Our hotel customers want the air in lobbies and corridors disinfected through the day, without staff pushing a machine around. Please design a mobile robot that disinfects the air, travels between floors by itself and shows notices to guests.

1. Volume is 200 a year, at a factory cost of at most 6,500 euros. No single tool may cost more than 8,000 euros.
2. We assemble service machines, with three fitters and hand tools.
3. It is at most 500 mm wide, 560 mm deep and 1,500 mm high, and turns on the spot within a 700 mm circle.
4. It weighs at most 65 kg dry.
5. It drives at 1.2 m/s on hard floors, crosses a 10 mm lift sill behind a 30 mm gap, and takes 10 degree service ramps slowly, full or empty.
6. From full speed on the level it stops before an open stair edge. A standing adult can reach its emergency stop (ISO 13850).
7. It carries 12 litres of tap water of any hardness and puts out 900 ml of mist an hour. There are no bottled chemicals. The mist holds at least 0.15 % of active agent, for lobbies in use.
8. It runs 3.5 hours on a charge.
9. It charges by itself at our wall docks, which have two flat, fixed contacts, 90 and 142 mm above the floor, for 10 A. It may arrive 10 degrees askew. Its own contacts are never live away from the dock.
10. Housekeepers fill it from a jug, no higher than 1 m. Spilt or overfilled water stays off the electrics. It can be emptied without tipping.
11. It has a 20 inch portrait touch screen with VESA 100 mounting.
12. The battery can be changed without dismantling anything above the base.

---

**Turning in a lift, and still gripping the floor**

I allow 55 kg dry, so a full robot weighs 67 kg, or 657 N. A 10 degree ramp then asks for 657 × sin 10° = 114 N, plus about 13 N of rolling drag.

The 700 mm circle decides the layout. Driven wheels at the back with castors in front would need no suspension. But a 170 mm wheel would then have its axle about 145 mm behind the middle, and the front corner would sweep 424 mm from there, an 850 mm circle. With the axle in the middle, the bumper's corner sweeps 299 mm, a 598 mm circle. The price is castors at both ends, which could lift the driven wheels off the floor at a sill. So each driven wheel hangs on a trailing arm with 18 mm of droop and 17 mm of bump.

A geared motor beside each wheel loses on room. The battery lies low between the wheels, and its tray reaches 96 mm from the centre. The tyre starts at 155 mm, which leaves 59 mm. I buy gearless hub motors instead. The ramp needs 127 × 0.085 / 2 = 5.4 N m a wheel, against 6 rated and 15 peak. At 135 rpm they give 1.2 m/s.

A 3 N/mm spring, compressed by 33 mm, presses each wheel down with 99 N. Motor and arm add some 34 N, which makes 133 N. The arm's pivot lies 95 mm ahead of the axle and 63 mm above the floor, so pulling adds 0.66 of the pull to the wheel's load, and braking takes as much away. Climbing full needs a friction of 64 / (133 + 42) = 0.37. Descending full needs 57 / (133 - 38) = 0.6. A stronger spring would help there, but it would lift the empty robot's rear castors on the same descent. With the centre of gravity estimated at 370 mm high, they keep only a few newtons.

I set braking to 1.2 m/s². Full, that is 40 N a wheel and a friction of 40 / (133 - 27) = 0.38. The stop takes 0.60 m, or 0.72 m with 0.1 s of reaction. Two narrow beams, dipped by 13 degrees from 172 mm up, meet the floor about 820 mm ahead of the front castors.

**A slot for one lidar**

A lidar on the head misses luggage on the floor, and two at the corners cost twice as much. One lidar in a slot between base and tower, from 222 to 250 mm high, sees low obstacles. Nothing may then carry the tower in front of it. Four 20 mm posts stand behind it, and a neck at the very back takes the cables. The front half-circle is clear. The rear view is broken by posts and neck, so the robot reverses only to dock, at 0.2 m/s, with two cliff sensors in the skirt's floor.

The base is two 4 mm S235 plates, 88 mm apart on aluminium posts, with the weight low. The tower is aluminium: a 5 mm floor, four 20 × 20 mm profiles, 3 mm shelves and a top plate. A welded steel tower would be heavier and need a welding jig. This one bolts together with hand tools, and M8 studs in the base posts pilot deck, neck posts and tower floor.

**Disinfectant from tap water**

Brine electrolysis would need salt and give off chlorine, so I make hydrogen peroxide. At 3 A a cell gives 3 × 3600 / (2 × 96,485) × 34 = 1.9 g an hour, or 1.6 g at an assumed 85 % yield. In 900 ml that is 0.18 %. Soft water hardly conducts, so a resin wafer carries the current. A membrane keeps the peroxide from the anode.

A compressed-air nozzle would add a noisy compressor, so I take a 60 W ultrasonic atomiser. The pump doses exactly what it uses, 15 ml a minute. Filling the chamber at that rate takes about 40 minutes on the dock, but the mist then has its strength from the start. A fan blows it up a soft duct and out at the back of the head, away from the screen. The cap leans 4 degrees forward, so condensate runs back. The chamber's valve is open without current, so the chamber drains whenever the treatment is off.

The tank is centred over the axle, so emptying it hardly shifts the balance. It is rotationally moulded HDPE, which needs only a cheap mould. The filling mouth is 870 mm high, behind a hatch. A basin round it catches spills and overflow, and a hose leads them through a gully and out under the robot. A self-closing coupling in the left side drains the tank.

The hatch weighs about 0.5 kg, some 0.19 m from its hinge, which makes 0.9 N m. Two friction pivots of 1.2 N m hold it open.

**Covers without large tools**

An injection tool for a shell nearly a metre high costs far more than 8,000 euros. I therefore thermoform the large covers from 3 mm ABS and paint all but the black skirt. The tower's sides draw in by 3 degrees toward front and back, so the shells leave their tools. The hatch lies on a flat floor, so it is laser-cut sheet. Brackets, shelves and the battery tray are laser-cut and bent. Odd plastic pieces are printed in nylon powder. Only six small pieces get injection moulds: chamber, chamber lid, plenum, neck, hinge arm, and the shell lug, of which I need 2,800 a year.

**Current, cables and the dock**

The treatment takes 4.3 A at 24 V through a 94 % regulator, 110 W. Computers and screens take 66 W. I budget 230 W, which leaves 54 W for wheels and losses. A 24 V, 35 Ah pack holds 840 Wh, so it lasts 3.65 hours.

The emergency stop's two contacts each open one of two relays in series. An ideal diode keeps the charging strips dead away from the dock. The strips are bowed by 12 degrees each way and sit on a carrier with 5 mm of sprung travel.

The main loom rises through the neck, goes round the tank and up behind the screen. The motor cables leave through the hollow axles in loose loops. The head's buttons have a plug and a loop, so the cap can be laid aside.

**Building it**

Castors, bumper, battery tray, the bench-built drives and four feet go on the chassis first, then electronics, posts and wheel springs. The deck's own nuts draw it down against the springs, and it stays down when the tower comes off. Nose, neck, deck cover, tower floor, tank, shelves and hoses follow, with a leak test before the other covers close. Skirt, battery, side and rear covers, screen, top plate, tower shells and cap come last.

**Check against the brief**

- Cost and tool prices: not costed; quotes for pieces, tools and assembly time must show both before release. Formed covers, few moulds, one lidar and bought drives serve them. Assembly needs hand tools, plus a small press for bushes and clinch nuts and a soldering iron for the threaded inserts.
- Size: met, 454 mm over the side screws, 518 mm from bumper to strips, 1,350 mm high. Circle: met, 598 mm, and at most 598 + 46 = 644 mm when the base fills the 500 mm.
- Mass: 55 kg by estimate, up to 65 kg with the ballast below, to be weighed.
- Speed: 135 rpm gives just the 1.2 m/s, without margin. Whether the loaded motors reach it at the pack's lowest 21 V must be worked out from their speed curve. Sill and gap: 22 mm of ground clearance, 16 mm under the feet described below, to be tested.
- Travel between floors: not shown. The router offers a link, but how the robot calls a lift and holds its door has to be settled with the hotels and their lift makers.
- Ramp: at 55 kg dry, climbing is met by torque, at a friction of 0.37 or more; its foot and top are to be tested. At 65 kg it takes 5.4 × 77 / 67 = 6.2 N m a wheel, above the rated 6 but far below the peak, so the motors' heat is to be tested. Descending full is missed on floors with a friction below 0.6. Stronger wheel springs must cure that, worked out together with the low ballast below, which has to keep the empty robot's rear castors down.
- Stair edge: 0.72 m against 0.82 m at a friction of 0.4, to be tested. At 65 kg dry the same braking needs 46 / (133 - 31) = 0.45, so the stronger wheel springs must cover that too. Wet floors grip less, so the navigation computer holds it to 0.8 m/s within 2 m of mapped stairs. At a friction of 0.2 the full robot brakes at only 0.7 m/s², but from that speed it stops in 0.54 m. Stop button: reach met, at 1,350 mm, within the 0.6 to 1.7 m of ISO 13850; conformity with ISO 13850 is to be tested.
- Water: 12 litres, missed in use. The tank holds 12.2 litres to the brim, but the call to stop comes at 11.5. It must become some 10 mm taller, for 0.5 litre more, and the call must move to 12. Scale from hard water: to be tested. Mist rate and 0.18 % strength: to be tested, as are germ kill and exposure. In a 1,000 m³ lobby with two air changes an hour I expect 0.8 mg/m³, but a small closed room would exceed the usual 1.4 mg/m³ workplace limit. So the navigation computer stops the mist in lifts and rations it by the fresh air that is entered for each room on its map; full output needs at least 1,900 / 1.4 = 1,360 m³ an hour, and measured exposure near the outlet must show how much more.
- Running time: 3.65 hours with a new pack, little reserve and none for the brakes and ballast below; to be tested with the larger battery.
- Dock: heights met, 90 and 142 mm. The 10 A pass through 1.5 mm² leads and a 15 A fuse; how warm the strips get is to be measured. The strips' bow allows 12 degrees of skew. On a carrier flush with the rear cover they would still fail at 10 degrees: the cover would reach 6 mm further back than the strips, and meet a wide dock face first. So the carrier stands 14 mm proud. That leaves the cover 3 mm clear when the strips' 5 mm of travel is used up, and would leave 2 mm on the wider base below. Docking askew is to be tested. That the strips are dead is measured on every robot.
- Filling height and draining: met, with the mouth at 870 mm against 1 m and a drain that runs by gravity. Spills in the basin stay off the electrics but wet the floor, so the loudspeaker calls a stop at 11.5 litres, and the manual tells housekeepers to dry what still runs out; water poured beside the basin could reach the cell, so a bent aluminium wall, 200 mm high, shields it toward the hatch and the mist chamber, which is to be tested.
- Screen: met, a 20 inch portrait touch monitor on VESA 100 holes. Battery: met, behind four cover screws and two strap screws.

I accept none of these weak spots. A steady sideways push of about 45 N at 1.3 m starts to tip the empty robot, because the castors stand only 138 mm out. Four aluminium feet next to the wheels, 16 mm above the floor and so clear of a sill, catch it at a lean of 10 degrees. From there it takes 540 × (0.205 - 0.059) / 1.3 = 61 N to throw it over, if it has come to rest on them. A weaker push that is kept up while it leans can still carry it over by its swing. Both are to be proved by pushing, and 61 N is still too little. The base must fill the 500 mm, with castors 23 mm further out, the feet moved out with them, and low ballast. Even at 65 kg the castors alone then hold only 638 × (0.161 - 0.024) / 1.3 = 67 N when they are turned inward, so the feet stay needed. There is no friction brake, so a robot switched off on a ramp rolls. The hub motors need spring-applied brakes, with a hand release so that a dead robot can be pushed clear. Their holding current and the extra weight would use up the 840 / 3.5 - 230 = 10 W of reserve, so part of the ballast must be a larger battery. Several plugs on the boards are alike and could be swapped, so they must be keyed differently; each function is also worked once at the final test.

**What the model still lacks**

The model that follows doesn't have the wider base with its castors, the low ballast, the stronger wheel springs, the wheel brakes, the larger battery, the taller tank or the keyed plugs yet. All of them hold up its release.

design.py (build123d, millimetres) builds the pieces and their assembly, and ends with product, the parts list, where each made piece names the folder of its shop programs. Its other words: bodies: what moves as one, the first standing still; joins: how the copies of a body hold; joints: a tree, each at 0 in the pose drawn; holds_by: the pair that keeps a setting, or hand, or load; flexible: thin and springy; stops: copies that meet at the end of a range; rolls: how it runs on the floor; springs: their two ends; cables: drawn only; order: each copy with the way it comes from, and how far; show: about six seconds of the product at work; along: threaded on before the wire is fixed; tube: a soft hose that may be pinched shut; carries: the load of its use; yearly: how many are made in a year; spec: the ratings, loads, sizes and flows of such a product; drives: what moves each axis; tools: tool points with their payload. Part 1 of 5:

FILE: design.py
"""Mobile air-disinfection robot. It drives toward +y; the origin lies on the floor between the drive wheels."""

import functools
import math

from build123d import *


# Covers
WALL, GAP, DRAFT = 3, 1, 1
BASE = dict(side=225, front=245, back=240, r_front=95, r_back=105, bow_front=1800, bow_back=1200, draft=0)
SKIRT_Z, BASE_Z0, BASE_Z1 = 22, 38, 222
SKIRT_INSET = (8, 2)  # at its bottom and at its rim
SHOULDER = [(196, 0), (203, 2), (210, 7), (216, 10), (222, 12), (232, 14)]  # height, and how far the sides have come in
COVER_W, SIDE_END = 231, 144
COVER_SCREWS = [(106, 50), (96, 207)]  # x and z of the lower and the upper pair
SIDE_SCREW_Y, SIDE_SCREW_Z = 119, (54, 178)
BUMPER_Z1, BUMPER_PROUD, LEDGE_INSET = 130, 12, 16  # the bumper stands proud of every fixed cover by more than its stroke
RECESS_W, RECESS_DEEP = (316, 336), 9  # wide at its sill and at its top
WINDOW_W, WINDOW_Z = 352, (BUMPER_Z1 + GAP, 215)
TOWER = dict(side=217, front=220, back=220, r_front=85, r_back=125, bow_front=2500, bow_back=1500, draft=3)
TOWER_Z0, BAND_Z1, BACK_Z1, FRONT_Z1 = 250, 312, 1268, 1254
LEAN, TUCK_H, TUCK = 1.5, 10, 4
SCOOP_Y, SCOOP_Z = -160, (630, 722, 1138, 1230)
SCOOP_R, SCOOP_EDGE_R = 30, 10
HATCH_W, HATCH_Z0, HATCH_Z1, HATCH_R = 306, 778, 1085, 8
OVAL_W, OVAL_H, OVAL_X, OVAL_Z, OVAL_GAP = 58, 162, 89, 967, 2
GRIP_W, GRIP_H, GRIP_DEEP, GRIP_LIP = 132, 38, 16, 6
SCREEN_W, SCREEN_H, SCREEN_Z, SCREEN_R = 300, 480, 845, 14
SURROUND, SURROUND_H = 8, 3
CAMERA_D, CAMERA_Z = 14, 1203
RANGE_SLOT, RANGE_X, RANGE_Z = (24, 10), -48, 490
DISH, DISH_R, DISH_DEEP, DISH_FLARE = (144, 70), 20, 5, 45  # the floor of the shallow recess round the range sensor
CAP_Z, CAP_TILT, CAP_H, CAP_INSET, CAP_DRAFT = 1251, 4, 87, 20, 3  # the cap laps over the shells with more than 2 of room all round
CAP_STEP = [(58, 3), (66, 13), (CAP_H, 20)]  # height, and how far the wall has come in
VISOR_Z, VISOR_SLOPE = 20, 34
GLASS_W, GLASS_L, GLASS_T, GLASS_AT, GLASS_R = 320, 104, 2, 60, (45, 30)
STRIP_DISPLAY = (205, 70, 5)
GRILLE_W, GRILLE_H, GRILLE_Z, GRILLE_SLOTS, GRILLE_BAR = 240, 29, 31, 12, 5
WELL_W, WELL_L, WELL_DEEP, WELL_Y = 180, 76, 24, 36  # the latched stop button still stands 10 above the cap
BUTTON_X, CAP_SCREW_X = 46, 72
NECK_W, NECK_L, NECK_Y = 116, 50, -178
DOCK_W, DOCK_Z0, DOCK_Z1, DOCK_PROUD = 96, 56, 158, 14  # so far proud of the rear cover that a wide dock face meets the strips first, even askew
DOCK_T, DOCK_FACE = DOCK_PROUD + 14, BASE["back"] + DOCK_PROUD
CONTACT_H, CONTACT_Z, CONTACT_T, CONTACT_BOW, CONTACT_SCREW_Y = 26, (90, 142), 1.5, 12, -DOCK_PROUD - 8  # the bow is in degrees each way

# Base
WHEEL_D, WHEEL_W, TRACK = 170, 50, 360
AXLE_Z, AXLE_D, AXLE_FLATS = WHEEL_D / 2, 16, 14
CASTOR_AT, CASTOR_HOLES = [(137, -158), (138, 167)], 48  # as far out as their swivel allows
CASTOR_H, CASTOR_D, CASTOR_W, CASTOR_TRAIL = 100, 75, 25, 24
CHASSIS_T, PLATE_INSET, TAB_W, TAB_ROOT = 4, 14, 18, 16
CHASSIS_Z = CASTOR_H + CHASSIS_T
TYRE_BAY, CARRIER_BAY, CABLE_BAY, REAR_BAY = (150, 92), (107, -36, 44), (80, 20), (93, -188)  # where the chassis is cut away
DECK_T, DECK_Z, DECK_COVER_Z = 4, 196, 216
POST_D, POST_X, POST_Y = 20, 88, 128
SIDE_FOOT = (198, 106, 16)  # four feet catch a leaning robot; they clear a sill and the top of a ramp
STUD_L, STUD_DEEP, NUT_POCKET = 95, 14, (15.5, 8)  # a stud in each base post pilots deck, neck post and tower floor; the deck's own nut lies in the neck post's foot
CARRIER_X, CARRIER_W, SWING_Y, SWING_Z, PINCH = 126, 32, 95, 63, 0.2  # each wheel trails on a carrier that swings about a pivot ahead of it
CARRIER_Z1 = AXLE_Z + AXLE_FLATS / 2 - PINCH
CLAMP_L, CLAMP_T, CLAMP_HOLES = 50, 8, (20, 36)
BUSH_D, BUSH_OD, BUSH_L, BUSH_FLANGE, BUSH_PLAY = 12, 14, 12, 1, 0.06
BUFFER_D, BUFFER_T, BUFFER_HOLE, BUFFER_REACH = 19, 6, 30, 30  # rubber rings in a larger hole of the carrier end its swing
SWING = 2 * math.degrees(math.asin((BUFFER_HOLE - BUFFER_D) / 4 / BUFFER_REACH))  # 17 of bump, 18 of droop
FORK_W, FORK_EDGE, FORK_HOLE, FORK_SCREW_X = CARRIER_W + 2 * BUSH_FLANGE + 0.5, 12, 8.2, 7
SPRING_Z, SPRING_SEAT = CARRIER_Z1 + PINCH + CLAMP_T, (20, 10)
WHEEL_SPRING = dict(wire=2.5, outer=27, active_coils=9, free_length=125, fitted_length=DECK_Z - DECK_T - SPRING_Z)  # 133 N a wheel: the most that leaves the rear castors down on a 10 degree descent
RETURN_SPRING = dict(wire=0.7, outer=9, active_coils=6, free_length=24, fitted_length=17)
BUMPER_STROKE, DOCK_STROKE, PIN_D, PIN_PLAY = 8, 5, 6, 0.3
BLOCK_W, BLOCK_L, BLOCK_TOP, BLOCK_FOOT, APRON_T = 26, 43, 10, 16, 7
SWITCH_L, SWITCH_FORK, SWITCH_HOLES = 16, 6, 19
BUMPER_PIN_X, BUMPER_PIN_Z, BUMPER_BLOCK_Y, DOCK_PIN_X = 84, 86, 219, 30
DOCK_PIN_Z, DOCK_BLOCK_Y = sum(CONTACT_Z) / 2, DOCK_T + RETURN_SPRING["fitted_length"] - DOCK_FACE
BUMPER_BLOCK_HOLES, BLOCK_HOLE_Y = 38, -13
BATTERY, BATTERY_PLUGS, BATTERY_PLUG_Z = (136, 360, 58), (-57, 57), 52  # it slides out backward, over the skirt's rim
BATTERY_TRAY_T, BATTERY_LIP, BATTERY_PLAY, HANGER_X, HANGER_Y, HANGER_W = 2, 18, 0.5, 88, 55, 40
FELT, FELT_X = (20, 300, CASTOR_H - BASE_Z0 - BATTERY[2]), 45  # two strips under the chassis keep the pack down
STRAP_T, STRAP_H, STRAP_Z, STRAP_SCREW_X, STRAP_SCREW_Z, BATTERY_PAD, PAD_GAP = 3, 36, 84, 82, 80, (120, 25, 3), 2
STRAP_Y = DOCK_BLOCK_Y + APRON_T + STRAP_T  # its front face
PAN_Z, PAN_SCREWS, CASTOR_OPENING, WHEEL_OPENING = 30, (168, 192), 124, 162
DECK_PILLARS = (340, 200)
LIDAR_Y, LIDAR_D, LIDAR_H, LIDAR_HOLES = 172, 76, 44, 40
DEPTH_CAMERA, DEPTH_CAMERA_Y, DEPTH_CAMERA_HOLES = (96, 25, 25), 213, 80
SONAR_D, SONAR_X, SONAR_Z = 16, 100, 160
CLIFF_Y, CLIFF_OPENING, REAR_CLIFF, RANGE_HOLES, RANGE_DEEP = 212, (52, 32), (70, -214), 36, 10  # the rear cliff sensors lie in the skirt's floor
AHEAD_X, AHEAD_INSET, AHEAD_DIP, AHEAD_TAB = 138, 24, 13, (48, 32)  # two narrow beams meet the floor 820 ahead of the castors; a stop from full speed takes 720 with 0.1 s of reaction
CHEEK_SCREWS = [(190, 157), (178, 183)]
TRUNK_Y, TRUNK_HOLE, GROMMET_HOLE = -176, 30, 20
SADDLE, SADDLE_X, SADDLE_Y = (28, 6, 78), 98, 70
DRIVER, DRIVER_AT = (130, 80, 31), (0, 158)
COMPUTER, COMPUTER_AT = (150, 100, 40), (0, 62)
CONVERTER, CONVERTER_AT = (64, 60, 30), (0, -122)
EAR, EAR_T = 10, 2.5  # the flange at each end of a cased unit
SOCKET, SOCKET_ROW = (17, 14), 20  # room for an RJ45, USB-A or HDMI plug
BOARD_T, STANDOFF_H, BOARD_EDGE = 1.6, 10, 5
POWER_BOARD, POWER_BOARD_Y = (160, 90), -40  # under the closed middle of the deck
POWER_PLUGS = {"battery": (-66, 0), "drives": (42, 28), "treatment": (50, 3), "converter": (-34, -21), "charge": (-8, -37), "stop": (14, -37),
               "link": (50, -37), "dock switch": (33, -37), "left bumper switch": (72, 24), "right bumper switch": (72, 10)}

# Tower
TOWER_FLOOR_T, TOWER_FLOOR_Z = 5, 261
SHEET_T, SHELF_Z, SHELF_LIP, TOP_PLATE_Z, TOP_PLATE = 3, (574, 770), 26, 1222, (356, 300)
PROFILE, UPRIGHT_X, UPRIGHT_Y, SLOT_LIP, SHELF_SCREW_H = 20, 150, 100, 1.8, 15
LUG_Y, LUG_X, LUG_W, LUG_H, LUG_T, LUG_HOLE = 45, 70, 30, 28, 2.5, 18
TONGUE = (40, 30)
PANEL_W, PANEL_Z, PANEL_FOOT, MONITOR_T, VESA = 320, (596, 1094), 32, 36, 100
TREATMENT_BOARD, TREATMENT_BOARD_V = (160, 80), -160
TREATMENT_PLUGS = {"supply": (-61, -30), "leak probe": (-35, -31), "pump": (-10, -31), "tank probe": (29, -31),
                   "chamber probe": (-63, 31), "atomiser": (-45, 30), "fan": (-27, 31), "link": (-1, 31), "valve": (22, 31), "cell": (52, 30)}
REGULATOR, REGULATOR_V = (100, 50, 26), -86  # the screen panel is its heat sink
PLAYER, PLAYER_V = (130, 90, 26), 150
PANEL_HOLE, HEAD_HOLE, HEAD_PLUG_D = (115, 138), (30, 125), 16
ROUTER, ROUTER_AT = (60, 50, 24), (98, -70)
INTAKE_SLOT, INTAKE_PITCH, INTAKE_Y = (32, 38), 38, 180
SPEAKER_AT, SPEAKER_HOLES, SPEAKER_CUT = (140, 155), 42, 48
PIVOT_Y, PIVOT_Z, HATCH_OPEN, ARM_W, GOOSENECK = -148, 1120, 85, 16, (40, 53)
PIVOT_D, PIVOT_L, PIVOT_SHAFT, PIVOT_FLAG, STOP_FOOT_T = 12, 20, 8, 14, 2.5
BRACKET_W, PLENUM_BRACKET_W = 24, 16

# Water and air
TANK, TANK_WALL, TANK_R, TRAY_H = (256, 214, 256), 4, 15, 12
TANK_FOOT, TANK_FEET, BAR_W, BAR_T = (30, 25), (190, 140), 50, 1.5
TRAY_Z = TOWER_FLOOR_Z + WALL
TANK_Z0 = TRAY_Z + TANK_FOOT[1]
TANK_Z1 = TANK_Z0 + TANK[2]
GASKET_T, GASKET_GAP = 2, 1.6
TANK_LID_X, TANK_LID_D, TANK_LID_T, PLUG_D = 66, 70, 5, 50
SEAL_T = 3  # the wall and the flange of a pipe-to-tank seal
SUCTION, RETURN, DUMP, TANK_PROBE = (-11, -11), (11, -11), (11, 11), (-11, 11)
PROBE_BOSS_D, PROBE_BOSS_H = 16, 45  # keeps the level sensor's blind zone above a full tank
GULLY, GULLY_D, GULLY_H, GUTTER_W, WASTE_AT = (37, TRUNK_Y), 16, 14, 38, (128, -62)  # spills, overfill and leaks run out under the robot
OUTLET, OUTLET_D, ELBOW = (-GULLY[0], -72), 10, (13, 9)  # the tank's drain; the elbow's reach and drop
DRAIN_Y, DRAIN_Z, DRAIN_INSET, DRAIN_TAB_W = -86, 166, 21, 32  # its coupling stands in a finger pocket of the left shell
COUPLING_D, COUPLING_HEAD, COUPLING_DEEP, POPPET_TRAVEL, LATCH = 20, 24, 16, 4, (3, 10, 8)
POCKET, POCKET_Y, POCKET_DEEP, POCKET_FLARE, POCKET_HOLE, POCKET_HOLE_Y = (62, 38), DRAIN_Y + 16, 14, 12, 30, DRAIN_Y + 2  # the room for a thumb lies ahead of the latch
FILLER_AT, FILLER_D, PIPE_WALL = (-80, -45), 40, 2
FUNNEL_MOUTH, FUNNEL_D, FUNNEL_SOCKET = (-18, -48, 100), 70, 20
FLAP_OPEN, FLAP_LUG_W, FLAP_T, FLAP_HEEL, FLAP_EAR_T = 105, 26, 9, 16, 6
FLAP_PIVOT = (FUNNEL_D / 2 + 10, FLAP_T / 2)
FUNNEL_EARS = [(0, 36), (-30, 36)]
BASIN, BASIN_AT, BASIN_WALL, BASIN_DRAIN = (88, 130, 30), (-15, -42, 42), 2, (-32, -83)  # from the foot of the funnel
WEIR_Z, WEIR = 48, (24, 10)  # lower than the chamber's standpipe
PUMP_AT, PUMP_PORTS, PUMP_H, PUMP_HOLES = (-20, 45), 20, 54, 58
CELL_AT, CELL_W, CELL_H, CELL_BOLTS = (90, -25, 880), 70, 120, (56, 50)
CELL_PLATE_T, CELL_AIR_T, CELL_ROOM, ELECTRODE_T, FOIL_T = 12, 6, (40, 84), 0.8, 0.5
SPLASH_WALL, SPLASH_H, SPLASH_FOOT_X = [(136, -66), (65, -66), (65, 14)], 200, 104  # its corners from above; it shields the cell from the jug
CHAMBER, CHAMBER_RIM, CHAMBER_LID_T, WATER_LEVEL = (96, 160, 120), 13, 4, 55
CHAMBER_FOOT_HOLES, LID_BOSS_D = (64, 80), 8
OVERFLOW, SUMP, INLET, CHAMBER_PROBE, CABLE_PORT = (30, -62), (-30, 64), (37, -16), (-33, -66), (-33, -16)
VALVE_AT, VALVE_L, VALVE_HOLES, VALVE_FLANGE_T, VALVE_PORT_Z, VALVE_LIFT = (23, SUMP[1]), 26, 40, 3.5, (-42, -49), 3  # it hangs under the chamber, and lets it run dry whenever it has no current
ATOMISER_D, ATOMISER_Y, ATOMISER_HOLES = 64, -12, 76
FAN, FAN_T, FAN_HOLES, FAN_Y, GUARD_T = 80, 25, 71.5, 38, 4
DUCT_D, DUCT_BORE, DUCT_Y, SOCKET_L = 50, 45, -48, 14
PLENUM_WALL, PLENUM_Y, PLENUM_EARS, SPIGOT_Z = 2.5, -45, 96, (-13, 6)  # in the cap, whose tilt drains the plenum into the duct
HOSE, DRAIN_HOSE, WASTE_HOSE, BARB_L = (6, 9, 25), (8, 12, 25), (12, 16, 40), 14  # bore, outside and radius of the bends

CLEAR = {3: 3.4, 4: 4.5, 5: 5.5, 6: 6.6, 8: 9}  # clearance holes; tapped holes are drawn at the thread's size
PILOT, CLINCH_HOLE = 2.3, 5.4  # for 2.9 tapping screws and M4 clinch nuts
X, Y, Z = Vector(1, 0, 0), Vector(0, 1, 0), Vector(0, 0, 1)
UP = (Align.CENTER, Align.CENTER, Align.MIN)
DOWN = (Align.CENTER, Align.CENTER, Align.MAX)
SIDES = (-1, 1)


def sin(angle):
    return math.sin(math.radians(angle))


def cos(angle):
    return math.cos(math.radians(angle))


def tan(angle):
    return math.tan(math.radians(angle))


def grid(dx, dy, about=(0, 0)):
    """The corners of a rectangle."""
    return [(about[0] + a * dx / 2, about[1] + b * dy / 2) for a in SIDES for b in SIDES]


def pair(dx, about=(0, 0)):
    return [(about[0] + s * dx / 2, about[1]) for s in SIDES]


def at(point, up=Z, x=None):
    return Location(Plane(Vector(point), x_dir=x, z_dir=up))


def places(points, z, up=Z):
    return [at((*p, z), up, X) for p in points]


def room(x=(-999, 999), y=(-999, 999), z=(-999, 1999)):
    """The box between these limits."""
    return Solid.make_box(x[1] - x[0], y[1] - y[0], z[1] - z[0], Plane((x[0], y[0], z[0])))


def rods(d, points, z0, z1, mode=Mode.ADD, plane=Plane.XY):
    """A pattern of round bosses in the piece that is being built."""
    add([Solid.make_cylinder(d / 2, z1 - z0, Plane(plane.from_local_coords((*p, z0)), plane.x_dir, plane.z_dir)) for p in points], mode=mode)


def holes(d, points, z0=-1, z1=1999, plane=Plane.XY):
    rods(d, points, z0, z1, Mode.SUBTRACT, plane)


def bosses(d, points, z0, z1, mode=Mode.ADD, draft=DRAFT):
    """Round features of a moulding: d across at z1, and larger toward z0 by their draft."""
    height = abs(z1 - z0)
    add([Solid.make_cone(d / 2 + height * tan(draft), d / 2, height, Plane((*p, z0), X, Z * (z1 - z0))) for p in points], mode=mode)


def cored(d, points, mouth, floor):
    """Holes left by core pins, d across at half their depth."""
    bosses(d - abs(mouth - floor) * tan(0.6), points, mouth, floor, Mode.SUBTRACT, 0.6)


def roots(part, z):
    """The edges where features stand on the flat face at this height."""
    flat = max((face for face in part.faces() if len(level(face.edges(), z)) == len(face.edges())), key=lambda face: face.area)
    return [edge for wire in flat.inner_wires() for edge in wire.edges()]


def turned(points):
    """The solid that an outline of (radius, z) sweeps about z."""
    with BuildPart() as part:
        with BuildSketch(Plane.XZ):
            Polygon(*points, align=None)
        revolve(axis=Axis.Z)
    return part.part


def level(edges, z):
    return [e for e in edges if all(abs((e @ t).Z - z) < 1e-3 for t in (0, 0.5, 1))]


def shifted(points, by):
    """The parallel to a chain of points, on its right."""
    ways = [(Vector(b) - Vector(a)).normalized() for a, b in zip(points, points[1:])]
    normals = [Vector(w.Y, -w.X) for w in (ways[0], *ways, ways[-1])]
    return [tuple(Vector(p) + (a + b) * (by / (1 + a.dot(b))))[:2] for p, a, b in zip(points, normals, normals[1:])]


def folded(points, t, width, plane=Plane.YZ):
    """Bent sheet with an inside radius of one thickness: one face runs through the points, the metal lies to their right."""
    other = shifted(points, t)
    with BuildPart() as sheet:
        with BuildSketch(plane) as section:
            Polygon(*points, *other[::-1], align=None)
            for a, b, c, d in zip(points, points[1:], points[2:], other[1:]):
                left = (Vector(b) - Vector(a)).cross(Vector(c) - Vector(b)).Z > 0
                for corner, radius in zip((b, d) if left else (d, b), (t, 2 * t)):
                    fillet(section.vertices().sort_by_distance((*corner, 0))[0], radius)
        extrude(amount=width / 2, both=True)
    return sheet.part


def plan(outline, inset=0.0, narrow=0.0, blend=0):
    """A rounded square with bowed ends, set in by inset all round and by narrow more at the sides."""
    flank, halves = Vector(cos(outline["draft"]), sin(outline["draft"])), []
    reach = outline["side"] * flank.X - inset - narrow
    for way, end in ((1, "front"), (-1, "back")):
        r, bow, crown = outline["r_" + end] - inset, outline["bow_" + end] - inset, Vector(0, outline[end] - inset)
        hub = crown - Vector(0, bow)
        across = reach - r - hub.dot(flank)
        centre = hub + flank * across + Vector(-flank.Y, flank.X) * math.sqrt((bow - r) ** 2 - across**2)
        out = (centre - hub).normalized()
        halves.append([(p.X, way * p.Y) for p in (centre + flank * r, centre + (flank + out).normalized() * r, centre + out * r, crown)])
    with BuildSketch() as sketch:
        with BuildLine():
            for start, corner, end, crown in halves:
                ThreePointArc(end, crown, (-end[0], end[1]))
                for s in SIDES:
                    ThreePointArc(*[(s * x, y) for x, y in (start, corner, end)])
            for s in SIDES:
                front, back = [(s * half[0][0], half[0][1]) for half in halves]
                Polyline(front, *[(s * reach / flank.X, 0)] * bool(outline["draft"]), back)
        make_face()
        if blend:
            fillet([v for v in sketch.vertices() if abs(v.Y) < 1e-6], blend - inset)
    return sketch.face()


def stack(outline, rows, ruled=True, blend=0):
    """A loft through plans: rows of (z, inset) or (z, inset, narrow)."""
    return Solid.make_loft([plan(outline, *sizes, blend=blend).moved(Location((0, 0, z))).outer_wire() for z, *sizes in rows], ruled)


def on_side(outline, s, y, z, inset):
    """A place on the left or right wall, with x pointing out."""
    draft = math.copysign(outline["draft"], y)
    return at((s * (outline["side"] - inset / cos(draft) - y * tan(draft)), y, z), Z, (s * cos(draft), sin(draft), 0))


def on_end(outline, end, x, z, inset):
    """A place on the front or back wall, with x pointing out."""
    way, bow = (1 if end == "front" else -1), outline["bow_" + end]
    out = Vector(x, way * math.sqrt((bow - inset) ** 2 - x * x))
    return at(out + Vector(0, way * (outline[end] - bow), z), Z, out)


def lean(z):
    """How far the tower's wall has come in at this height."""
    return (z - TOWER_Z0) * tan(LEAN)


OUTWARD = at((0, 0, 0), X, Y)  # turns z out through a wall
UPRIGHT = Location((0, 0, 0), (0, -LEAN, 0))  # leans with the tower's wall
CAP_PLACE = Location((0, 0, CAP_Z), (-CAP_TILT, 0, 0))
VISOR = Plane((0, TOWER["front"] - CAP_INSET, VISOR_Z), -X, (0, sin(VISOR_SLOPE), cos(VISOR_SLOPE)))  # in the cap
WELL_Z = CAP_H - WELL_DEEP
SCREEN = Plane((0, TOWER["front"] - lean(SCREEN_Z), SCREEN_Z), -X, (0, cos(LEAN), sin(LEAN))).offset(SURROUND_H)
PANEL_FRONT = SCREEN.offset(-MONITOR_T)
PANEL_BACK = Plane(PANEL_FRONT.offset(-SHEET_T).origin, X, -SCREEN.z_dir)
DISH_FLOOR = Plane((0, TOWER["front"] - lean(RANGE_Z), RANGE_Z), -X, SCREEN.z_dir).offset(-DISH_DEEP)
POCKET_FLOOR = Plane((POCKET_DEEP - BASE["side"], POCKET_Y, DRAIN_Z), Y, -X)
BACK_VIEW, FRONT_VIEW = Plane.XZ, Plane((0, 0, 0), -X, Y)
CELL = Plane(CELL_AT, Y, X)
CELL_LAYERS = [CELL_PLATE_T]  # where gasket, foil, collector, outer gasket and air plate begin on the cathode's side, and the stack ends
for thick in (GASKET_GAP, FOIL_T, ELECTRODE_T, GASKET_GAP, CELL_AIR_T):
    CELL_LAYERS.append(CELL_LAYERS[-1] + thick)
CELL_SIDES = [Plane(CELL.offset(CELL_PLATE_T).origin, Y, -X), CELL]  # the anode's side mirrors it
CELL_PORT_X = CELL_AT[0] + CELL_PLATE_T / 2
CELL_FEET = [(CELL_AT[0] + CELL_LAYERS[-1] + 20, CELL_AT[1] + s * 22) for s in SIDES]
SPLASH_FEET = pair(30, (SPLASH_FOOT_X, SPLASH_WALL[0][1] - 9))
CELL_HOLES = [(s * CELL_BOLTS[0] / 2, k * CELL_BOLTS[1]) for k in (-1, 0, 1) for s in SIDES]
CHAMBER_LID_Z = SHELF_Z[1] + CHAMBER[2] + GASKET_GAP
CHAMBER_TOP = CHAMBER_LID_Z + CHAMBER_LID_T
CHAMBER_SCREWS = [(s * (CHAMBER[0] + CHAMBER_RIM) / 2, y) for s in SIDES for y in (-60, 0, 60)] + [(0, s * (CHAMBER[1] + CHAMBER_RIM) / 2) for s in SIDES]
CHAMBER_FEET, PLENUM_SCREWS = grid(*CHAMBER_FOOT_HOLES), pair(PLENUM_EARS, (0, PLENUM_Y + 30))
TANK_LID_Z = TANK_Z1 + SEAL_T
CASTORS = [(s * x, y) for s in SIDES for x, y in CASTOR_AT]
CASTOR_BOLTS = [p for c in CASTORS for p in grid(CASTOR_HOLES, CASTOR_HOLES, c)]
POSTS, UPRIGHTS, CARRIERS = grid(2 * POST_X, 2 * POST_Y), grid(2 * UPRIGHT_X, 2 * UPRIGHT_Y), pair(2 * CARRIER_X)
SIDE_FEET = grid(2 * SIDE_FOOT[0], 2 * SIDE_FOOT[1])
FORK_HOLES = [(0, 0), (-BUFFER_REACH, 0)]  # y and z from the pivot
FORK_TAPS = grid(2 * FORK_SCREW_X, BUFFER_REACH, (0, -BUFFER_REACH / 2))
FORK_SCREWS = [(c + x, SWING_Y + y) for c, _ in CARRIERS for x, y in FORK_TAPS]
BATTERY_Y = STRAP_Y + PAD_GAP + BATTERY[1] / 2
TRAY_SCREWS, STRAP_SCREWS, APRON_SCREWS = grid(2 * HANGER_X, 2 * HANGER_Y), *[pair(2 * x, (0, STRAP_SCREW_Z)) for x in (STRAP_SCREW_X, DOCK_PIN_X)]
TANK_RODS = [(0, s * (TANK[1] / 2 + 25)) for s in SIDES]
BUMPER_BLOCKS = [at((s * BUMPER_PIN_X, BUMPER_BLOCK_Y, BUMPER_PIN_Z), -Z, -X) for s in SIDES]  # they hang under the chassis
DOCK_BLOCKS = [at((s * DOCK_PIN_X, DOCK_BLOCK_Y, DOCK_PIN_Z), Z, -X) for s in SIDES]
BLOCK_SCREWS = [p for s in SIDES for p in pair(BUMPER_BLOCK_HOLES, (s * BUMPER_PIN_X, BUMPER_BLOCK_Y + BLOCK_HOLE_Y))]
UNIT_SCREWS = [p for size, place in ((DRIVER, DRIVER_AT), (COMPUTER, COMPUTER_AT), (CONVERTER, CONVERTER_AT)) for p in pair(size[0] + EAR, place)]
PANEL_UNIT_SCREWS = [p for size, v in ((PLAYER, PLAYER_V), (REGULATOR, REGULATOR_V)) for p in pair(size[0] + EAR, (0, v))]
POWER_HOLES, TREATMENT_HOLES = [grid(w - 2 * BOARD_EDGE, h - 2 * BOARD_EDGE) for w, h in (POWER_BOARD, TREATMENT_BOARD)]
POWER_HOLES.append((0, 0))  # takes the push on the fuses
POWER_STANDOFFS, TREATMENT_STANDOFFS = [(x, y + POWER_BOARD_Y) for x, y in POWER_HOLES], [(u, v + TREATMENT_BOARD_V) for u, v in TREATMENT_HOLES]
NECK_SCREWS, HOSE_WAYS = pair(NECK_W - 24, (0, NECK_Y - 12)), pair(2 * GULLY[0], (0, TRUNK_Y))
LIDAR_CABLE, NOSE_CABLES = (-56, LIDAR_Y - 15), (-40, CLIFF_Y - 1)
REAR_CLIFFS = pair(2 * REAR_CLIFF[0], (0, REAR_CLIFF[1]))
AHEAD_TABS = [on_end(BASE, "front", s * AHEAD_X, DECK_Z, AHEAD_INSET) for s in SIDES]
AHEAD_SLOPE = Vector(-sin(AHEAD_DIP), 0, -cos(AHEAD_DIP))
AHEAD_SEATS = [place * at(AHEAD_SLOPE * (AHEAD_TAB[1] - 10), AHEAD_SLOPE.cross(Y), Y) for place in AHEAD_TABS]
DRAIN_TAB = on_side(BASE, -1, DRAIN_Y, DECK_Z, DRAIN_INSET)
COUPLING_PLACE = DRAIN_TAB * Location((0, 0, DRAIN_Z - DECK_Z)) * OUTWARD
FRONT_LUGS = [on_side(TOWER, s, LUG_Y, z, lean(z) + WALL) for z in (TOWER_FLOOR_Z, SHELF_Z[1], TOP_PLATE_Z) for s in SIDES]
BACK_LUGS = [on_side(TOWER, s, -LUG_Y, z, lean(z) + WALL) for z in (SHELF_Z[1], TOP_PLATE_Z) for s in SIDES]
BAND_LUGS = [place for s in SIDES for inset in [lean(TOWER_FLOOR_Z) + WALL] for place in (on_side(TOWER, s, -LUG_Y, TOWER_FLOOR_Z, inset), on_end(TOWER, "back", s * LUG_X, TOWER_FLOOR_Z, inset + 0.05))]
LUG_SCREWS = [lug * Location((-LUG_HOLE, 0, LUG_T)) for lug in FRONT_LUGS + BAND_LUGS + BACK_LUGS]
PANEL_SCREWS = [(s * UPRIGHT_X, z) for z in (PANEL_Z[0] - PANEL_FOOT + 12, PANEL_Z[1] + PANEL_FOOT - 12) for s in SIDES]
BRACKET_SCREWS = [(s * CAP_SCREW_X, WELL_Y + dy) for s in SIDES for dy in (40, 56)]
PLENUM_FEET = [(x, y + dy) for x, y in PLENUM_SCREWS for dy in (32, 44)]
PANEL_HOLES, HEAD_HOLES = [pair(2 * x, (0, y)) for x, y in (PANEL_HOLE, HEAD_HOLE)]


def lug_holes(z):
    return [tuple(p.position)[:2] for p in LUG_SCREWS if abs(p.position.Z - LUG_T - z) < 0.01]


def cover_places(x, z, inset):
    return [on_end(BASE, "back", s * x, z, WALL) * Location((WALL - inset, 0, 0)) for s in SIDES]


def side_places(z, inset, sides=SIDES):
    return [on_side(BASE, s, k * SIDE_SCREW_Y, z, inset) for s in sides for k in SIDES]


# ---------------------------------------------------------------- the skin: each body, or with wall the room inside it


def recessed(body, floor, size, radius, flare, wall):
    """The body with a recess formed into it, whose walls flare out from a floor of this size."""
    grow = wall * tan(45 - flare / 2)
    with BuildPart() as recess:
        with BuildSketch(floor.offset(-wall)):
            RectangleRounded(size[0] + 2 * grow, size[1] + 2 * grow, radius + grow)
        extrude(amount=24, taper=-flare)
        fillet(recess.faces().sort_by(Axis(floor.origin, floor.z_dir))[0].edges(), 3 + wall)
    with BuildPart() as formed:
        add(body)
        add(recess.part, mode=Mode.SUBTRACT)
        fillet(new_edges(body, recess.part, combined=formed.part), 6 - wall)
    return formed.part


@functools.cache
def base_body(wall):
    slopes = [0] + [(c[1] - a[1]) / (c[0] - a[0]) for a, c in zip(SHOULDER, SHOULDER[2:])] + [0.2]
    with BuildPart() as body:
        add(stack(BASE, [(BASE_Z0 - 12, wall), (SHOULDER[0][0], wall)]))
        add(stack(BASE, [(z, wall, narrow + wall * (math.hypot(1, slope) - 1)) for (z, narrow), slope in zip(SHOULDER, slopes)], ruled=False))
    return body.part


@functools.cache
def left_body(wall):
    return recessed(base_body(wall), POCKET_FLOOR, POCKET, 16, POCKET_FLARE, wall)


@functools.cache
def cover_body(wall):
    return stack(BASE, [(z, wall) for z in (BASE_Z0 - 12, BASE_Z1 + 12)])


@functools.cache
def window_body(wall):
    return stack(BASE, [(z, RECESS_DEEP + wall) for z in (WINDOW_Z[0] - 12, BASE_Z1 + 12)])


@functools.cache
def skirt_body(wall):
    slope = (SKIRT_INSET[0] - SKIRT_INSET[1]) / (BASE_Z0 - GAP - SKIRT_Z)
    edge = shifted([(SKIRT_INSET[1] - 8 * slope, BASE_Z0 - GAP + 8), (SKIRT_INSET[0], SKIRT_Z), (60, SKIRT_Z)], -wall)[:2]
    dimple = shifted([(0, PAN_Z - WALL), (9, PAN_Z - WALL), (24, PAN_Z - WALL - 10)], -wall)
    with BuildPart() as body:
        add(stack(BASE, [(z, inset) for inset, z in edge]))
        fillet(level(body.edges(), SKIRT_Z + wall), 6 - wall)
        with Locations(*grid(*PAN_SCREWS)):
            add(turned([*dimple, (0, dimple[-1][1])]), mode=Mode.SUBTRACT)
    return body.part


@functools.cache
def tower_body(wall):
    edge = shifted([(3 * TUCK, TOWER_Z0 - 2 * TUCK_H), (lean(TOWER_Z0 + TUCK_H), TOWER_Z0 + TUCK_H), (lean(BACK_Z1 + 15), BACK_Z1 + 15)], wall)
    return stack(TOWER, [(z, inset) for inset, z in edge])


@functools.cache
def back_body(wall):
    low, high = [Vector(lean(z) - TOWER["back"], z) for z in (SCOOP_Z[0], SCOOP_Z[3])]
    sill, brow = Vector(SCOOP_Y, SCOOP_Z[1]), Vector(SCOOP_Y, SCOOP_Z[2])
    with BuildPart() as body:
        add(plain := tower_body(wall))
        with BuildSketch(Plane.YZ) as section:
            Polygon(*shifted([tuple(p)[:2] for p in (low * 2 - sill, sill, brow, high * 2 - brow)], wall), align=None)
            fillet(section.vertices().group_by(Axis.X)[-1], SCOOP_R + wall)
        scoop = extrude(amount=TOWER["side"] + 10, both=True, mode=Mode.SUBTRACT)
        fillet(new_edges(plain, scoop, combined=body.part), SCOOP_EDGE_R - wall)
    return body.part


@functools.cache
def front_body(wall):
    flare = 25
    rim = SURROUND - wall * tan(45 - flare / 2)
    with BuildPart() as surround:
        with BuildSketch(SCREEN.offset(-wall)):
            RectangleRounded(SCREEN_W + 2 * rim, SCREEN_H + 2 * rim, SCREEN_R + rim)
        extrude(amount=-36, taper=-flare)
        fillet(surround.faces().sort_by(Axis.Y)[-1].edges(), 5 - wall)
    with BuildPart() as body:
        add(bodies := [tower_body(wall), surround.part])
        fillet(new_edges(*bodies, combined=body.part), 3 + wall)
    return recessed(body.part, DISH_FLOOR, DISH, DISH_R, DISH_FLARE, wall)


def cap_wall(depth):
    """The plain lower part of the cap, so far under its outside."""
    return stack(TOWER, [(z, CAP_INSET + depth + z * tan(CAP_DRAFT)) for z in (-10, CAP_STEP[0][0])], blend=300)


@functools.cache
def cap_body(wall):
    edge = shifted([(-12 * tan(CAP_DRAFT), -12), *[(inset, z) for z, inset in CAP_STEP], (60, CAP_H)], wall)[:-1]
    draft = 8
    with BuildPart() as body:
        add(stack(TOWER, [(z, CAP_INSET + inset) for inset, z in edge], blend=300))
        for (_, z), radius in zip(edge[1:], (12 - wall, 7 + wall, 10 - wall)):
            fillet(level(body.edges(), z), radius)
        split(bisect_by=VISOR.offset(-wall), keep=Keep.BOTTOM)
        fillet(body.faces().filter_by(VISOR).edges(), 4 - wall)
        grow = wall / cos(draft) - wall * tan(draft)
        with BuildSketch(Plane.XY.offset(CAP_H - wall)):
            with Locations((0, WELL_Y)):
                RectangleRounded(WELL_W + 2 * grow, WELL_L + 2 * grow, 24 + grow)
        extrude(amount=-WELL_DEEP, taper=draft, mode=Mode.SUBTRACT)
        for z, radius in ((WELL_Z - wall, 4 + wall), (CAP_H - wall, 6 - wall)):
            fillet([e for e in level(body.edges(), z) if abs((e @ 0.5).X) < WELL_W / 2 + 5 and abs((e @ 0.5).Y - WELL_Y) < WELL_L / 2 + 5], radius)
    return body.part


@functools.cache
def tray_body(wall):
    """A shallow tray under the tank, with a gutter to the gully."""
    with BuildPart() as body:
        with BuildSketch(Plane.XY.offset(wall)) as floor:
            RectangleRounded(TANK[0] + 14 - 2 * wall, TANK[1] + 14 - 2 * wall, 28 - wall)
            with Locations((GULLY[0], GULLY[1] / 2)):
                SlotCenterToCenter(-GULLY[1], GUTTER_W - 2 * wall, rotation=90)
            fillet([v for v in floor.vertices() if abs(abs(v.X - GULLY[0]) - GUTTER_W / 2 + wall) < 0.01 and v.Y > GULLY[1] + 1], 10 + wall)
        extrude(amount=TRAY_H + 26, taper=-10)
        fillet(level(body.edges(), wall), 7 - wall)
    return body.part


@functools.cache
def tank_body(wall):
    with BuildPart() as body:
        with BuildSketch(Plane.XY.offset(TANK[2] / 2)):
            RectangleRounded(TANK[0] - 2 * wall, TANK[1] - 2 * wall, 25 - wall)
        extrude(amount=TANK[2] / 2 - wall, both=True, taper=1.5)
        fillet(level(body.edges(), wall) + level(body.edges(), TANK[2] - wall), TANK_R - wall)
    return body.part


def shell(body, within):
    """The wall of a body, trimmed to a box."""
    return (body(0) & within) - body(WALL)


def hatch_outline(grow):
    with BuildSketch() as outline:
        with Locations((0, (HATCH_Z0 + HATCH_Z1) / 2)):
            RectangleRounded(HATCH_W + 2 * grow, HATCH_Z1 - HATCH_Z0 + 2 * grow, HATCH_R + grow)
    return outline.sketch


def grip_outline(grow):
    with BuildSketch() as outline:
        with Locations((0, HATCH_Z0)):
            SlotOverall(GRIP_W + 2 * grow, GRIP_H + 2 * grow)
    return outline.sketch


# ---------------------------------------------------------------- covers of the base


def pan_openings():
    with BuildSketch() as openings:
        with Locations(*CASTORS):
            Circle(CASTOR_OPENING / 2)
        with Locations(*pair(TRACK)):
            RectangleRounded(WHEEL_W + 6, WHEEL_OPENING, 6)
        with Locations((0, CLIFF_Y)):
            SlotOverall(*CLIFF_OPENING)
        with Locations(*REAR_CLIFFS):
            SlotOverall(*[size + 1 for size in RANGE_SLOT])
        with Locations(WASTE_AT):
            Circle(WASTE_HOSE[1] / 2 + 2)
        with Locations(*SIDE_FEET):
            Circle(POST_D / 2 + 1.5)
    return openings.sketch


def make_skirt_pan():
    with BuildPart() as pan:
        add(shell(skirt_body, room(z=(0, BASE_Z0 - GAP))))
        extrude(pan_openings(), amount=BASE_Z0, dir=Z, mode=Mode.SUBTRACT)
        holes(CLEAR[4], grid(*PAN_SCREWS))
    return pan.part


def make_side_shell(body, s):
    with BuildPart() as side:
        add(shell(body, room(sorted((s * (COVER_W / 2 + GAP), s * 999)), (-999, SIDE_END), (BASE_Z0, BASE_Z1))))
        holes(CLEAR[4], [(k * SIDE_SCREW_Y, z) for k in SIDES for z in SIDE_SCREW_Z], -999, 999, Plane.YZ)
        if s < 0:
            holes(POCKET_HOLE, [(POCKET_HOLE_Y, DRAIN_Z)], -999, 0, Plane.YZ)  # passes over the coupling and its latch
    return side.part


def make_right_shell():
    return make_side_shell(base_body, 1)


def make_left_shell():
    return make_side_shell(left_body, -1)


def dock_window():
    with BuildSketch() as window:
        with Locations((0, (DOCK_Z0 + DOCK_Z1) / 2)):
            RectangleRounded(DOCK_W + 2 * GAP, DOCK_Z1 - DOCK_Z0 + 2 * GAP, 3.5)
    return window.sketch


def make_rear_cover():
    with BuildPart() as cover:
        add(shell(cover_body, room((-COVER_W / 2, COVER_W / 2), (-999, 0), (BASE_Z0, BASE_Z1))))
        extrude(BACK_VIEW * dock_window(), amount=300, dir=-Y, mode=Mode.SUBTRACT)
        for x, z in COVER_SCREWS:
            for place in cover_places(x, z, 0):
                holes(CLEAR[4], [(0, 0)], -6, 2, Plane(place * OUTWARD))
    return cover.part


BUMPER_END = SIDE_END + BUMPER_STROKE + 2 * GAP
BUMPER_PLACE = Location((0, BUMPER_PROUD))


def make_bumper():
    with BuildPart() as bumper:
        add(shell(base_body, room(y=(BUMPER_END - BUMPER_PROUD, 999), z=(BASE_Z0, BUMPER_Z1))))
    return bumper.part


def make_bumper_ledge():
    """Closes the bumper's top, and slides under the window and the cheeks."""
    with BuildPart() as ledge:
        with BuildSketch():
            add(plan(BASE, WALL + 0.05).moved(BUMPER_PLACE))
            add(plan(BASE, LEDGE_INSET), mode=Mode.SUBTRACT)
            split(bisect_by=FRONT_VIEW.offset(BUMPER_END))
        extrude(amount=WALL)
    return ledge.part


def make_cheek(s):
    with BuildPart() as cheek:
        add(shell(base_body, room((0, 999), (SIDE_END + GAP, 999), (WINDOW_Z[0], BASE_Z1))))
        jamb = room((RECESS_W[0] / 2 - 1, WINDOW_W / 2), (SIDE_END + GAP, 999), WINDOW_Z)
        add((base_body(1) & jamb) - window_body(0))
        with BuildSketch(FRONT_VIEW):  # the window's recess widens upward
            Polygon(*[(k * width / 2, z) for k, way in ((1, 1), (-1, -1)) for width, z in list(zip(RECESS_W, (WINDOW_Z[0], BASE_Z1)))[::way]], align=None)
        extrude(amount=300, mode=Mode.SUBTRACT)
        add(base_body(1) & room((CHEEK_SCREWS[1][0] - 7, 999), (SIDE_END + GAP, CHEEK_SCREWS[1][1] + 14), (DECK_Z, DECK_Z + 4)))  # ledge on the deck
        holes(CLEAR[4], CHEEK_SCREWS, DECK_Z - 1, DECK_Z + 5)
        if s < 0:
            mirror(about=Plane.YZ, mode=Mode.REPLACE)
    return cheek.part


def make_right_cheek():
    return make_cheek(1)


def make_left_cheek():
    return make_cheek(-1)


SONARS = [on_end(BASE, "front", s * SONAR_X, SONAR_Z, RECESS_DEEP + WALL + 0.03) * OUTWARD for s in SIDES]


def make_sensor_window():
    with BuildPart() as window:
        add(shell(window_body, room((-WINDOW_W / 2, WINDOW_W / 2), (0, 999), WINDOW_Z)))
        for place in SONARS:
            holes(SONAR_D + 0.5, [(0, 0)], -2, 6, Plane(place))
    return window.part


def make_deck_cover():
    with BuildPart() as cover:
        with BuildSketch():
            add(plan(BASE, WALL + GAP, SHOULDER[4][1]))
            with Locations((0, LIDAR_Y)):
                Circle(LIDAR_D / 2 + 2, mode=Mode.SUBTRACT)
            with Locations((0, NECK_Y)):
                RectangleRounded(NECK_W + 2 * GAP, NECK_L + 2 * GAP, 16 + GAP, mode=Mode.SUBTRACT)
        extrude(amount=WALL)
        holes(POST_D + 2 * GAP, POSTS)
        holes(CLEAR[4], grid(*DECK_PILLARS))
    return cover.part


NECK_H = TOWER_FLOOR_Z - TOWER_FLOOR_T - DECK_Z - 0.5


def neck_body(wall):
    with BuildPart() as body:
        with BuildSketch(Plane.XY.offset(NECK_H)):
            RectangleRounded(NECK_W - 2 * wall, NECK_L - 2 * wall, 16 - wall)
        extrude(amount=wall - NECK_H, taper=DRAFT)
        fillet(level(body.edges(), wall), 1.5 * WALL - wall)
    return body.part


def make_neck():
    with BuildPart() as neck:
        add(neck_body(0))
        add(neck_body(WALL), mode=Mode.SUBTRACT)
        bosses(TRUNK_HOLE + 9, [(0, TRUNK_Y - NECK_Y)], WALL + 1, 0, Mode.SUBTRACT)
        bosses(WASTE_HOSE[1] + 3, [(x, y - NECK_Y) for x, y in HOSE_WAYS], WALL + 1, 0, Mode.SUBTRACT)
        holes(CLEAR[4], [(x, y - NECK_Y) for x, y in NECK_SCREWS])
    return neck.part


# ---------------------------------------------------------------- covers of the tower


def make_band():
    with BuildPart() as band:
        add(shell(tower_body, room(y=(-999, -GAP / 2), z=(TOWER_Z0, BAND_Z1 - GAP / 2))))
    return band.part


def back_opening():
    return hatch_outline(0) + grip_outline(GAP)


def make_back_shell():
    with BuildPart() as back:
        add(shell(back_body, room(y=(-999, -GAP / 2), z=(BAND_Z1 + GAP / 2, BACK_Z1))))
        with BuildSketch(BACK_VIEW):
            add(back_opening())
        extrude(amount=300, mode=Mode.SUBTRACT)
    return back.part


def front_openings():
    with BuildSketch() as openings:
        with Locations((0, SCREEN_Z)):
            RectangleRounded(SCREEN_W + 2 * GAP, SCREEN_H + 2 * GAP, SCREEN_R + GAP)
        with Locations((0, CAMERA_Z)):
            Circle(CAMERA_D / 2 + 0.5)
        with Locations((-RANGE_X, RANGE_Z)):
            SlotOverall(*[size + 1 for size in RANGE_SLOT])
    return openings.sketch


def make_front_shell():
    with BuildPart() as front:
        add(shell(front_body, room(y=(GAP / 2, 999), z=(TOWER_Z0, FRONT_Z1))))
        with BuildSketch(FRONT_VIEW):
            add(front_openings())
        extrude(amount=300, mode=Mode.SUBTRACT)
    return front.part


def grille_outline(grow):
    with BuildSketch() as outline:
        with Locations((0, GRILLE_Z)):
            RectangleRounded(GRILLE_W + 2 * grow, GRILLE_H + 2 * grow, 7 + grow)
    return outline.sketch


def visor_opening():
    with BuildSketch() as opening:
        with Locations((0, VISOR.from_local_coords((0, GLASS_AT, -WALL / 2)).Y)):
            RectangleRounded(STRIP_DISPLAY[0] + 8, STRIP_DISPLAY[1] * cos(VISOR_SLOPE) + 8, 5)
    return opening.sketch


CAP_HOLES = [(22.3, [(0, WELL_Y)]), (19.2, pair(2 * BUTTON_X, (0, WELL_Y))), (CLEAR[4], pair(2 * CAP_SCREW_X, (0, WELL_Y)))]

def make_head_cap():
    with BuildPart() as cap:
        add(shell(cap_body, room(z=(0, 999))))
        extrude(visor_opening(), amount=CAP_H + 1, dir=Z, mode=Mode.SUBTRACT)
        extrude(BACK_VIEW * grille_outline(0), amount=300, dir=-Y, mode=Mode.SUBTRACT)
        for d, points in CAP_HOLES:
            holes(d, points)
    return cap.part


def grille_layer(outer, inner, grow, hollow=None):
    """What lies between two depths of the cap's back wall, within the grille's outline."""
    with BuildPart() as layer:
        with BuildSketch(BACK_VIEW):
            add(grille_outline(grow))
            if hollow is not None:
                add(grille_outline(hollow), mode=Mode.SUBTRACT)
        extrude(amount=300)
        add(cap_wall(outer), mode=Mode.INTERSECT)
        add(cap_wall(inner), mode=Mode.SUBTRACT)
    return layer.part


def make_grille():
    pitch = (GRILLE_W - 1) / GRILLE_SLOTS
    with BuildPart() as grille:
        add([grille_layer(0, WALL + 1, -0.3), grille_layer(WALL + 0.05, WALL + 2, 5)])
        with BuildSketch(BACK_VIEW):
            with Locations((0, GRILLE_Z)), GridLocations(pitch, 0, GRILLE_SLOTS, 1):
                RectangleRounded(pitch - GRILLE_BAR, GRILLE_H - 6, 3)
        extrude(amount=300, mode=Mode.SUBTRACT)
    return grille.part


def make_grille_seal():
    return grille_layer(WALL + 2, WALL + 6, 4, -1)


def make_head_glass():
    with BuildPart() as glass:
        with BuildSketch() as outline:
            Rectangle(GLASS_W, GLASS_L)
            for corners, radius in zip(outline.vertices().group_by(Axis.Y), GLASS_R):
                fillet([outline.vertices().sort_by_distance(c)[0] for c in corners], radius)
        extrude(amount=GLASS_T)
    return glass.part


def make_hatch():
    with BuildPart() as hatch:
        with BuildSketch():
            add(hatch_outline(-GAP))
            with Locations((0, -GAP)):  # the top edge rises as it swings out
                add(hatch_outline(-GAP), mode=Mode.INTERSECT)
            add(grip_outline(0.2), mode=Mode.SUBTRACT)
            with Locations(*pair(2 * OVAL_X, (0, OVAL_Z))):
                SlotOverall(OVAL_H, OVAL_W, rotation=90, mode=Mode.SUBTRACT)
        extrude(amount=WALL)
    return hatch.part


def make_oval():
    with BuildPart() as oval:
        with BuildSketch():
            SlotOverall(OVAL_H - 2 * OVAL_GAP, OVAL_W - 2 * OVAL_GAP, rotation=90)
        extrude(amount=WALL)
    return oval.part


def make_grip():
    with BuildPart() as grip:
        with BuildSketch(Plane.XY.offset(WALL)):
            SlotOverall(GRIP_W, GRIP_H)
        extrude(amount=-GRIP_DEEP - 2)
        with BuildSketch():  # flange behind the hatch
            SlotOverall(GRIP_W + 20, GRIP_H + 20)
            split(bisect_by=Plane.XZ.offset(-4), keep=Keep.BOTTOM)
        extrude(amount=-2)
        with BuildSketch(Plane.XY.offset(WALL)):
            SlotOverall(GRIP_W - 4, GRIP_H - 4)
        extrude(amount=-GRIP_DEEP, mode=Mode.SUBTRACT)
        fillet(level(grip.edges(), WALL - GRIP_DEEP), 4)
        with BuildSketch():  # the fingers hook behind this lip
            SlotOverall(GRIP_W - 2, GRIP_H - 2)
            split(bisect_by=Plane.XZ.offset(GRIP_LIP + 2 - GRIP_H / 2), keep=Keep.BOTTOM)
        extrude(amount=WALL)
    return grip.part


def flatted(d):
    """The section of the torque hinge's shaft, whose two flats carry the torque."""
    with BuildSketch() as section:
        Circle(d / 2)
        Rectangle(d, 0.75 * d, mode=Mode.INTERSECT)
    return section.sketch


def make_oval_frame():
    """Glued behind the hatch: it carries an oval, and spreads the hinge arm's load."""
    with BuildPart() as frame:
        with BuildSketch():
            SlotOverall(OVAL_H + 24, OVAL_W + 24, rotation=90)
            with Locations((0, PIVOT_Z - GOOSENECK[0] - OVAL_Z)):
                RectangleRounded(ARM_W + 24, 50, 4, align=(Align.CENTER, Align.MAX))
            SlotOverall(OVAL_H - 14, OVAL_W - 14, rotation=90, mode=Mode.SUBTRACT)
        extrude(amount=WALL)
    return frame.part


def make_hinge_arm():
    """A gooseneck of I section about the pivot at the origin; its spine runs down the oval's frame."""
    back, (inner, outer) = SCOOP_Y + WALL - PIVOT_Y, GOOSENECK
    face, tip, spoke = back + WALL, OVAL_Z - OVAL_H / 2 - 10 - PIVOT_Z, back + STOP_FOOT_T
    with BuildPart() as arm:
        with BuildSketch(Plane.YZ):
            Circle(outer)
            Circle(inner, mode=Mode.SUBTRACT)
            Polygon((face, -60), (60, -60), (60, -60 / tan(HATCH_OPEN)), (0, 0), (face, 0), align=None, mode=Mode.INTERSECT)
            with Locations(Location((0, 0), HATCH_OPEN - 90)):
                Polygon((0, spoke), (outer - 3, spoke), (outer - 3, 5.5), (0, -spoke), align=None)
            Circle(PIVOT_SHAFT / 2 + WALL)
            Polygon((face, -inner - 1), (face, tip), (face + 9, tip), (face + 15, -72), (face + 22, -inner - 1), align=None)
        extrude(amount=ARM_W / 2, both=True, taper=0.7)
        for s in SIDES:  # pockets leave a web and two flanges
            with BuildSketch(Plane.YZ.offset(s * ARM_W / 2)):
                Circle(outer - WALL)
                Circle(inner + WALL, mode=Mode.SUBTRACT)
                Polygon((0, 0), (17, -52), (60, -52), (60, -60 / tan(HATCH_OPEN - 1)), align=None, mode=Mode.INTERSECT)
                with Locations(Location((0, 0), HATCH_OPEN - 90)):
                    Polygon((7, spoke + WALL), (outer - 6, spoke + WALL), (outer - 6, 2.5), (7, -spoke - WALL), align=None)
                Polygon((face + WALL, -inner - 3.5), (face + WALL, tip + WALL), (face + 6, tip + WALL), (face + 12, -72), (face + 18.5, -inner - 3.5), align=None)
            extrude(amount=-s * (ARM_W - WALL) / 2, taper=DRAFT, mode=Mode.SUBTRACT)
        extrude(Plane.YZ * flatted(PIVOT_SHAFT - 0.08), amount=ARM_W, both=True, taper=-0.6, mode=Mode.SUBTRACT)
    return arm.part


def make_hinge_block():
    """A rib that runs on up the scoop's brow, so that the shell's folds take the hatch's torque; its foot stops the arm."""
    back, brow, low = SCOOP_Y + WALL - PIVOT_Y, SCOOP_Z[2] - PIVOT_Z + 1, HATCH_Z1 + GAP - PIVOT_Z
    slope = Vector(lean(SCOOP_Z[3]) - TOWER["back"] - SCOOP_Y, SCOOP_Z[3] - SCOOP_Z[2]).normalized()
    y, z, _ = Vector(back, brow) + slope * 64
    with BuildPart() as block:
        with BuildSketch(Plane.YZ):
            Polygon((back, low), (back + 6, low), (5, -PIVOT_FLAG - 3), (-back, -3), (-back, brow), (y + 5, z + 2), (y, z), (back, brow), align=None)
        extrude(amount=PIVOT_L / 2, both=True)
        add(room((-PIVOT_L / 2 - ARM_W, PIVOT_L / 2 + ARM_W), (back, back + STOP_FOOT_T), (low, back)))
        holes(PIVOT_D + 0.3, [(0, 0)], -PIVOT_L, PIVOT_L, Plane.YZ)
        holes(PILOT, [(0, -PIVOT_FLAG)], -PIVOT_L, PIVOT_L, Plane.YZ)
    return block.part


def make_tongue():
    with BuildPart() as tongue:
        with BuildSketch():
            RectangleRounded(*TONGUE, 5)
        extrude(amount=WALL)
    return tongue.part


def make_shell_lug():
    """Glued inside a shell by its back at x = 0, which leans as the wall does; the frame's own holes serve as the gluing jig."""
    with BuildPart() as lug:
        with BuildSketch():
            Rectangle(LUG_HOLE + 8, LUG_W, align=(Align.MAX, Align.CENTER))
        extrude(amount=LUG_T, taper=LEAN)
        with BuildSketch():
            Rectangle(LUG_T + 0.8, LUG_W, align=(Align.MAX, Align.CENTER))
        extrude(amount=LUG_H, taper=LEAN)
        for s in SIDES:  # gussets
            for z, reach, thick in ((LUG_T, LUG_HOLE + 6, 1.8), (LUG_H - 4, 3.5, 1.2)):
                with BuildSketch(Plane.XY.offset(z)):
                    with Locations((-1.5, s * (LUG_W / 2 - 5))):
                        Rectangle(reach - 1.5, thick, align=(Align.MAX, Align.CENTER))
            loft()
        holes(CLEAR[4], [(-LUG_HOLE, 0)])
    return lug.part


# ---------------------------------------------------------------- base frame and suspension


def tab(place, t, reach, width=TAB_W):
    """A tab of a plate whose top is at the place: bent down or up by reach, against the inside of a cover."""
    points = [(-TAB_ROOT, 0), (0, 0), (0, reach)] if reach < 0 else [(0, reach), (0, -t), (-TAB_ROOT, -t)]
    return folded(points, t, width, Plane.XZ).moved(place)


def tab_notch(place, t, width):
    """Room for a tab that is bent inside the plate's outline."""
    add(room((-TAB_ROOT, 40), (-width / 2 - t, width / 2 + t), (-t, 0)).moved(place), mode=Mode.SUBTRACT)


def tab_holes(wall_places, t):
    for place in wall_places:
        holes(4, [(0, 0)], -t - 1, 1, Plane(place * OUTWARD))


def make_chassis():
    (cover_x, cover_z), back = COVER_SCREWS[0], 2 * BASE["back"]
    with BuildPart() as chassis:
        with BuildSketch(Plane.XY.offset(CASTOR_H)):
            add(plan(BASE, PLATE_INSET))
            for x, y0, y1 in ((TYRE_BAY[0], -TYRE_BAY[1], TYRE_BAY[1]), CARRIER_BAY, (CABLE_BAY[0], -CABLE_BAY[1], CABLE_BAY[1])):
                with Locations(*pair(2 * BASE["side"], (0, (y0 + y1) / 2))):
                    RectangleRounded(2 * (BASE["side"] - x), y1 - y0, 6, mode=Mode.SUBTRACT)
            with Locations((0, REAR_BAY[1])):
                Rectangle(2 * REAR_BAY[0], back, align=(Align.CENTER, Align.MAX), mode=Mode.SUBTRACT)
        extrude(amount=CHASSIS_T)
        add([tab(place, CHASSIS_T, SIDE_SCREW_Z[0] - 10 - CHASSIS_Z) for place in side_places(CHASSIS_Z, WALL) + cover_places(cover_x, CHASSIS_Z, WALL)])
        add([tab(at((x, STRAP_Y, CHASSIS_Z), Z, -Y), CHASSIS_T, z - 10 - CHASSIS_Z) for x, z in STRAP_SCREWS])
        tab_holes(side_places(SIDE_SCREW_Z[0], WALL) + cover_places(cover_x, cover_z, WALL) + [at((x, STRAP_Y, z), Z, -Y) for x, z in STRAP_SCREWS], CHASSIS_T)
        holes(CLEAR[6], CASTOR_BOLTS + FORK_SCREWS)
        holes(CLEAR[8], SIDE_FEET)
        holes(CLEAR[8], POSTS)
        holes(4, grid(*PAN_SCREWS) + TRAY_SCREWS + BLOCK_SCREWS)
        holes(3, UNIT_SCREWS + POWER_STANDOFFS + pair(RANGE_HOLES, (0, CLIFF_Y)))
        holes(GROMMET_HOLE, [NOSE_CABLES])
        holes(WASTE_HOSE[1] + 6, [WASTE_AT])
    return chassis.part
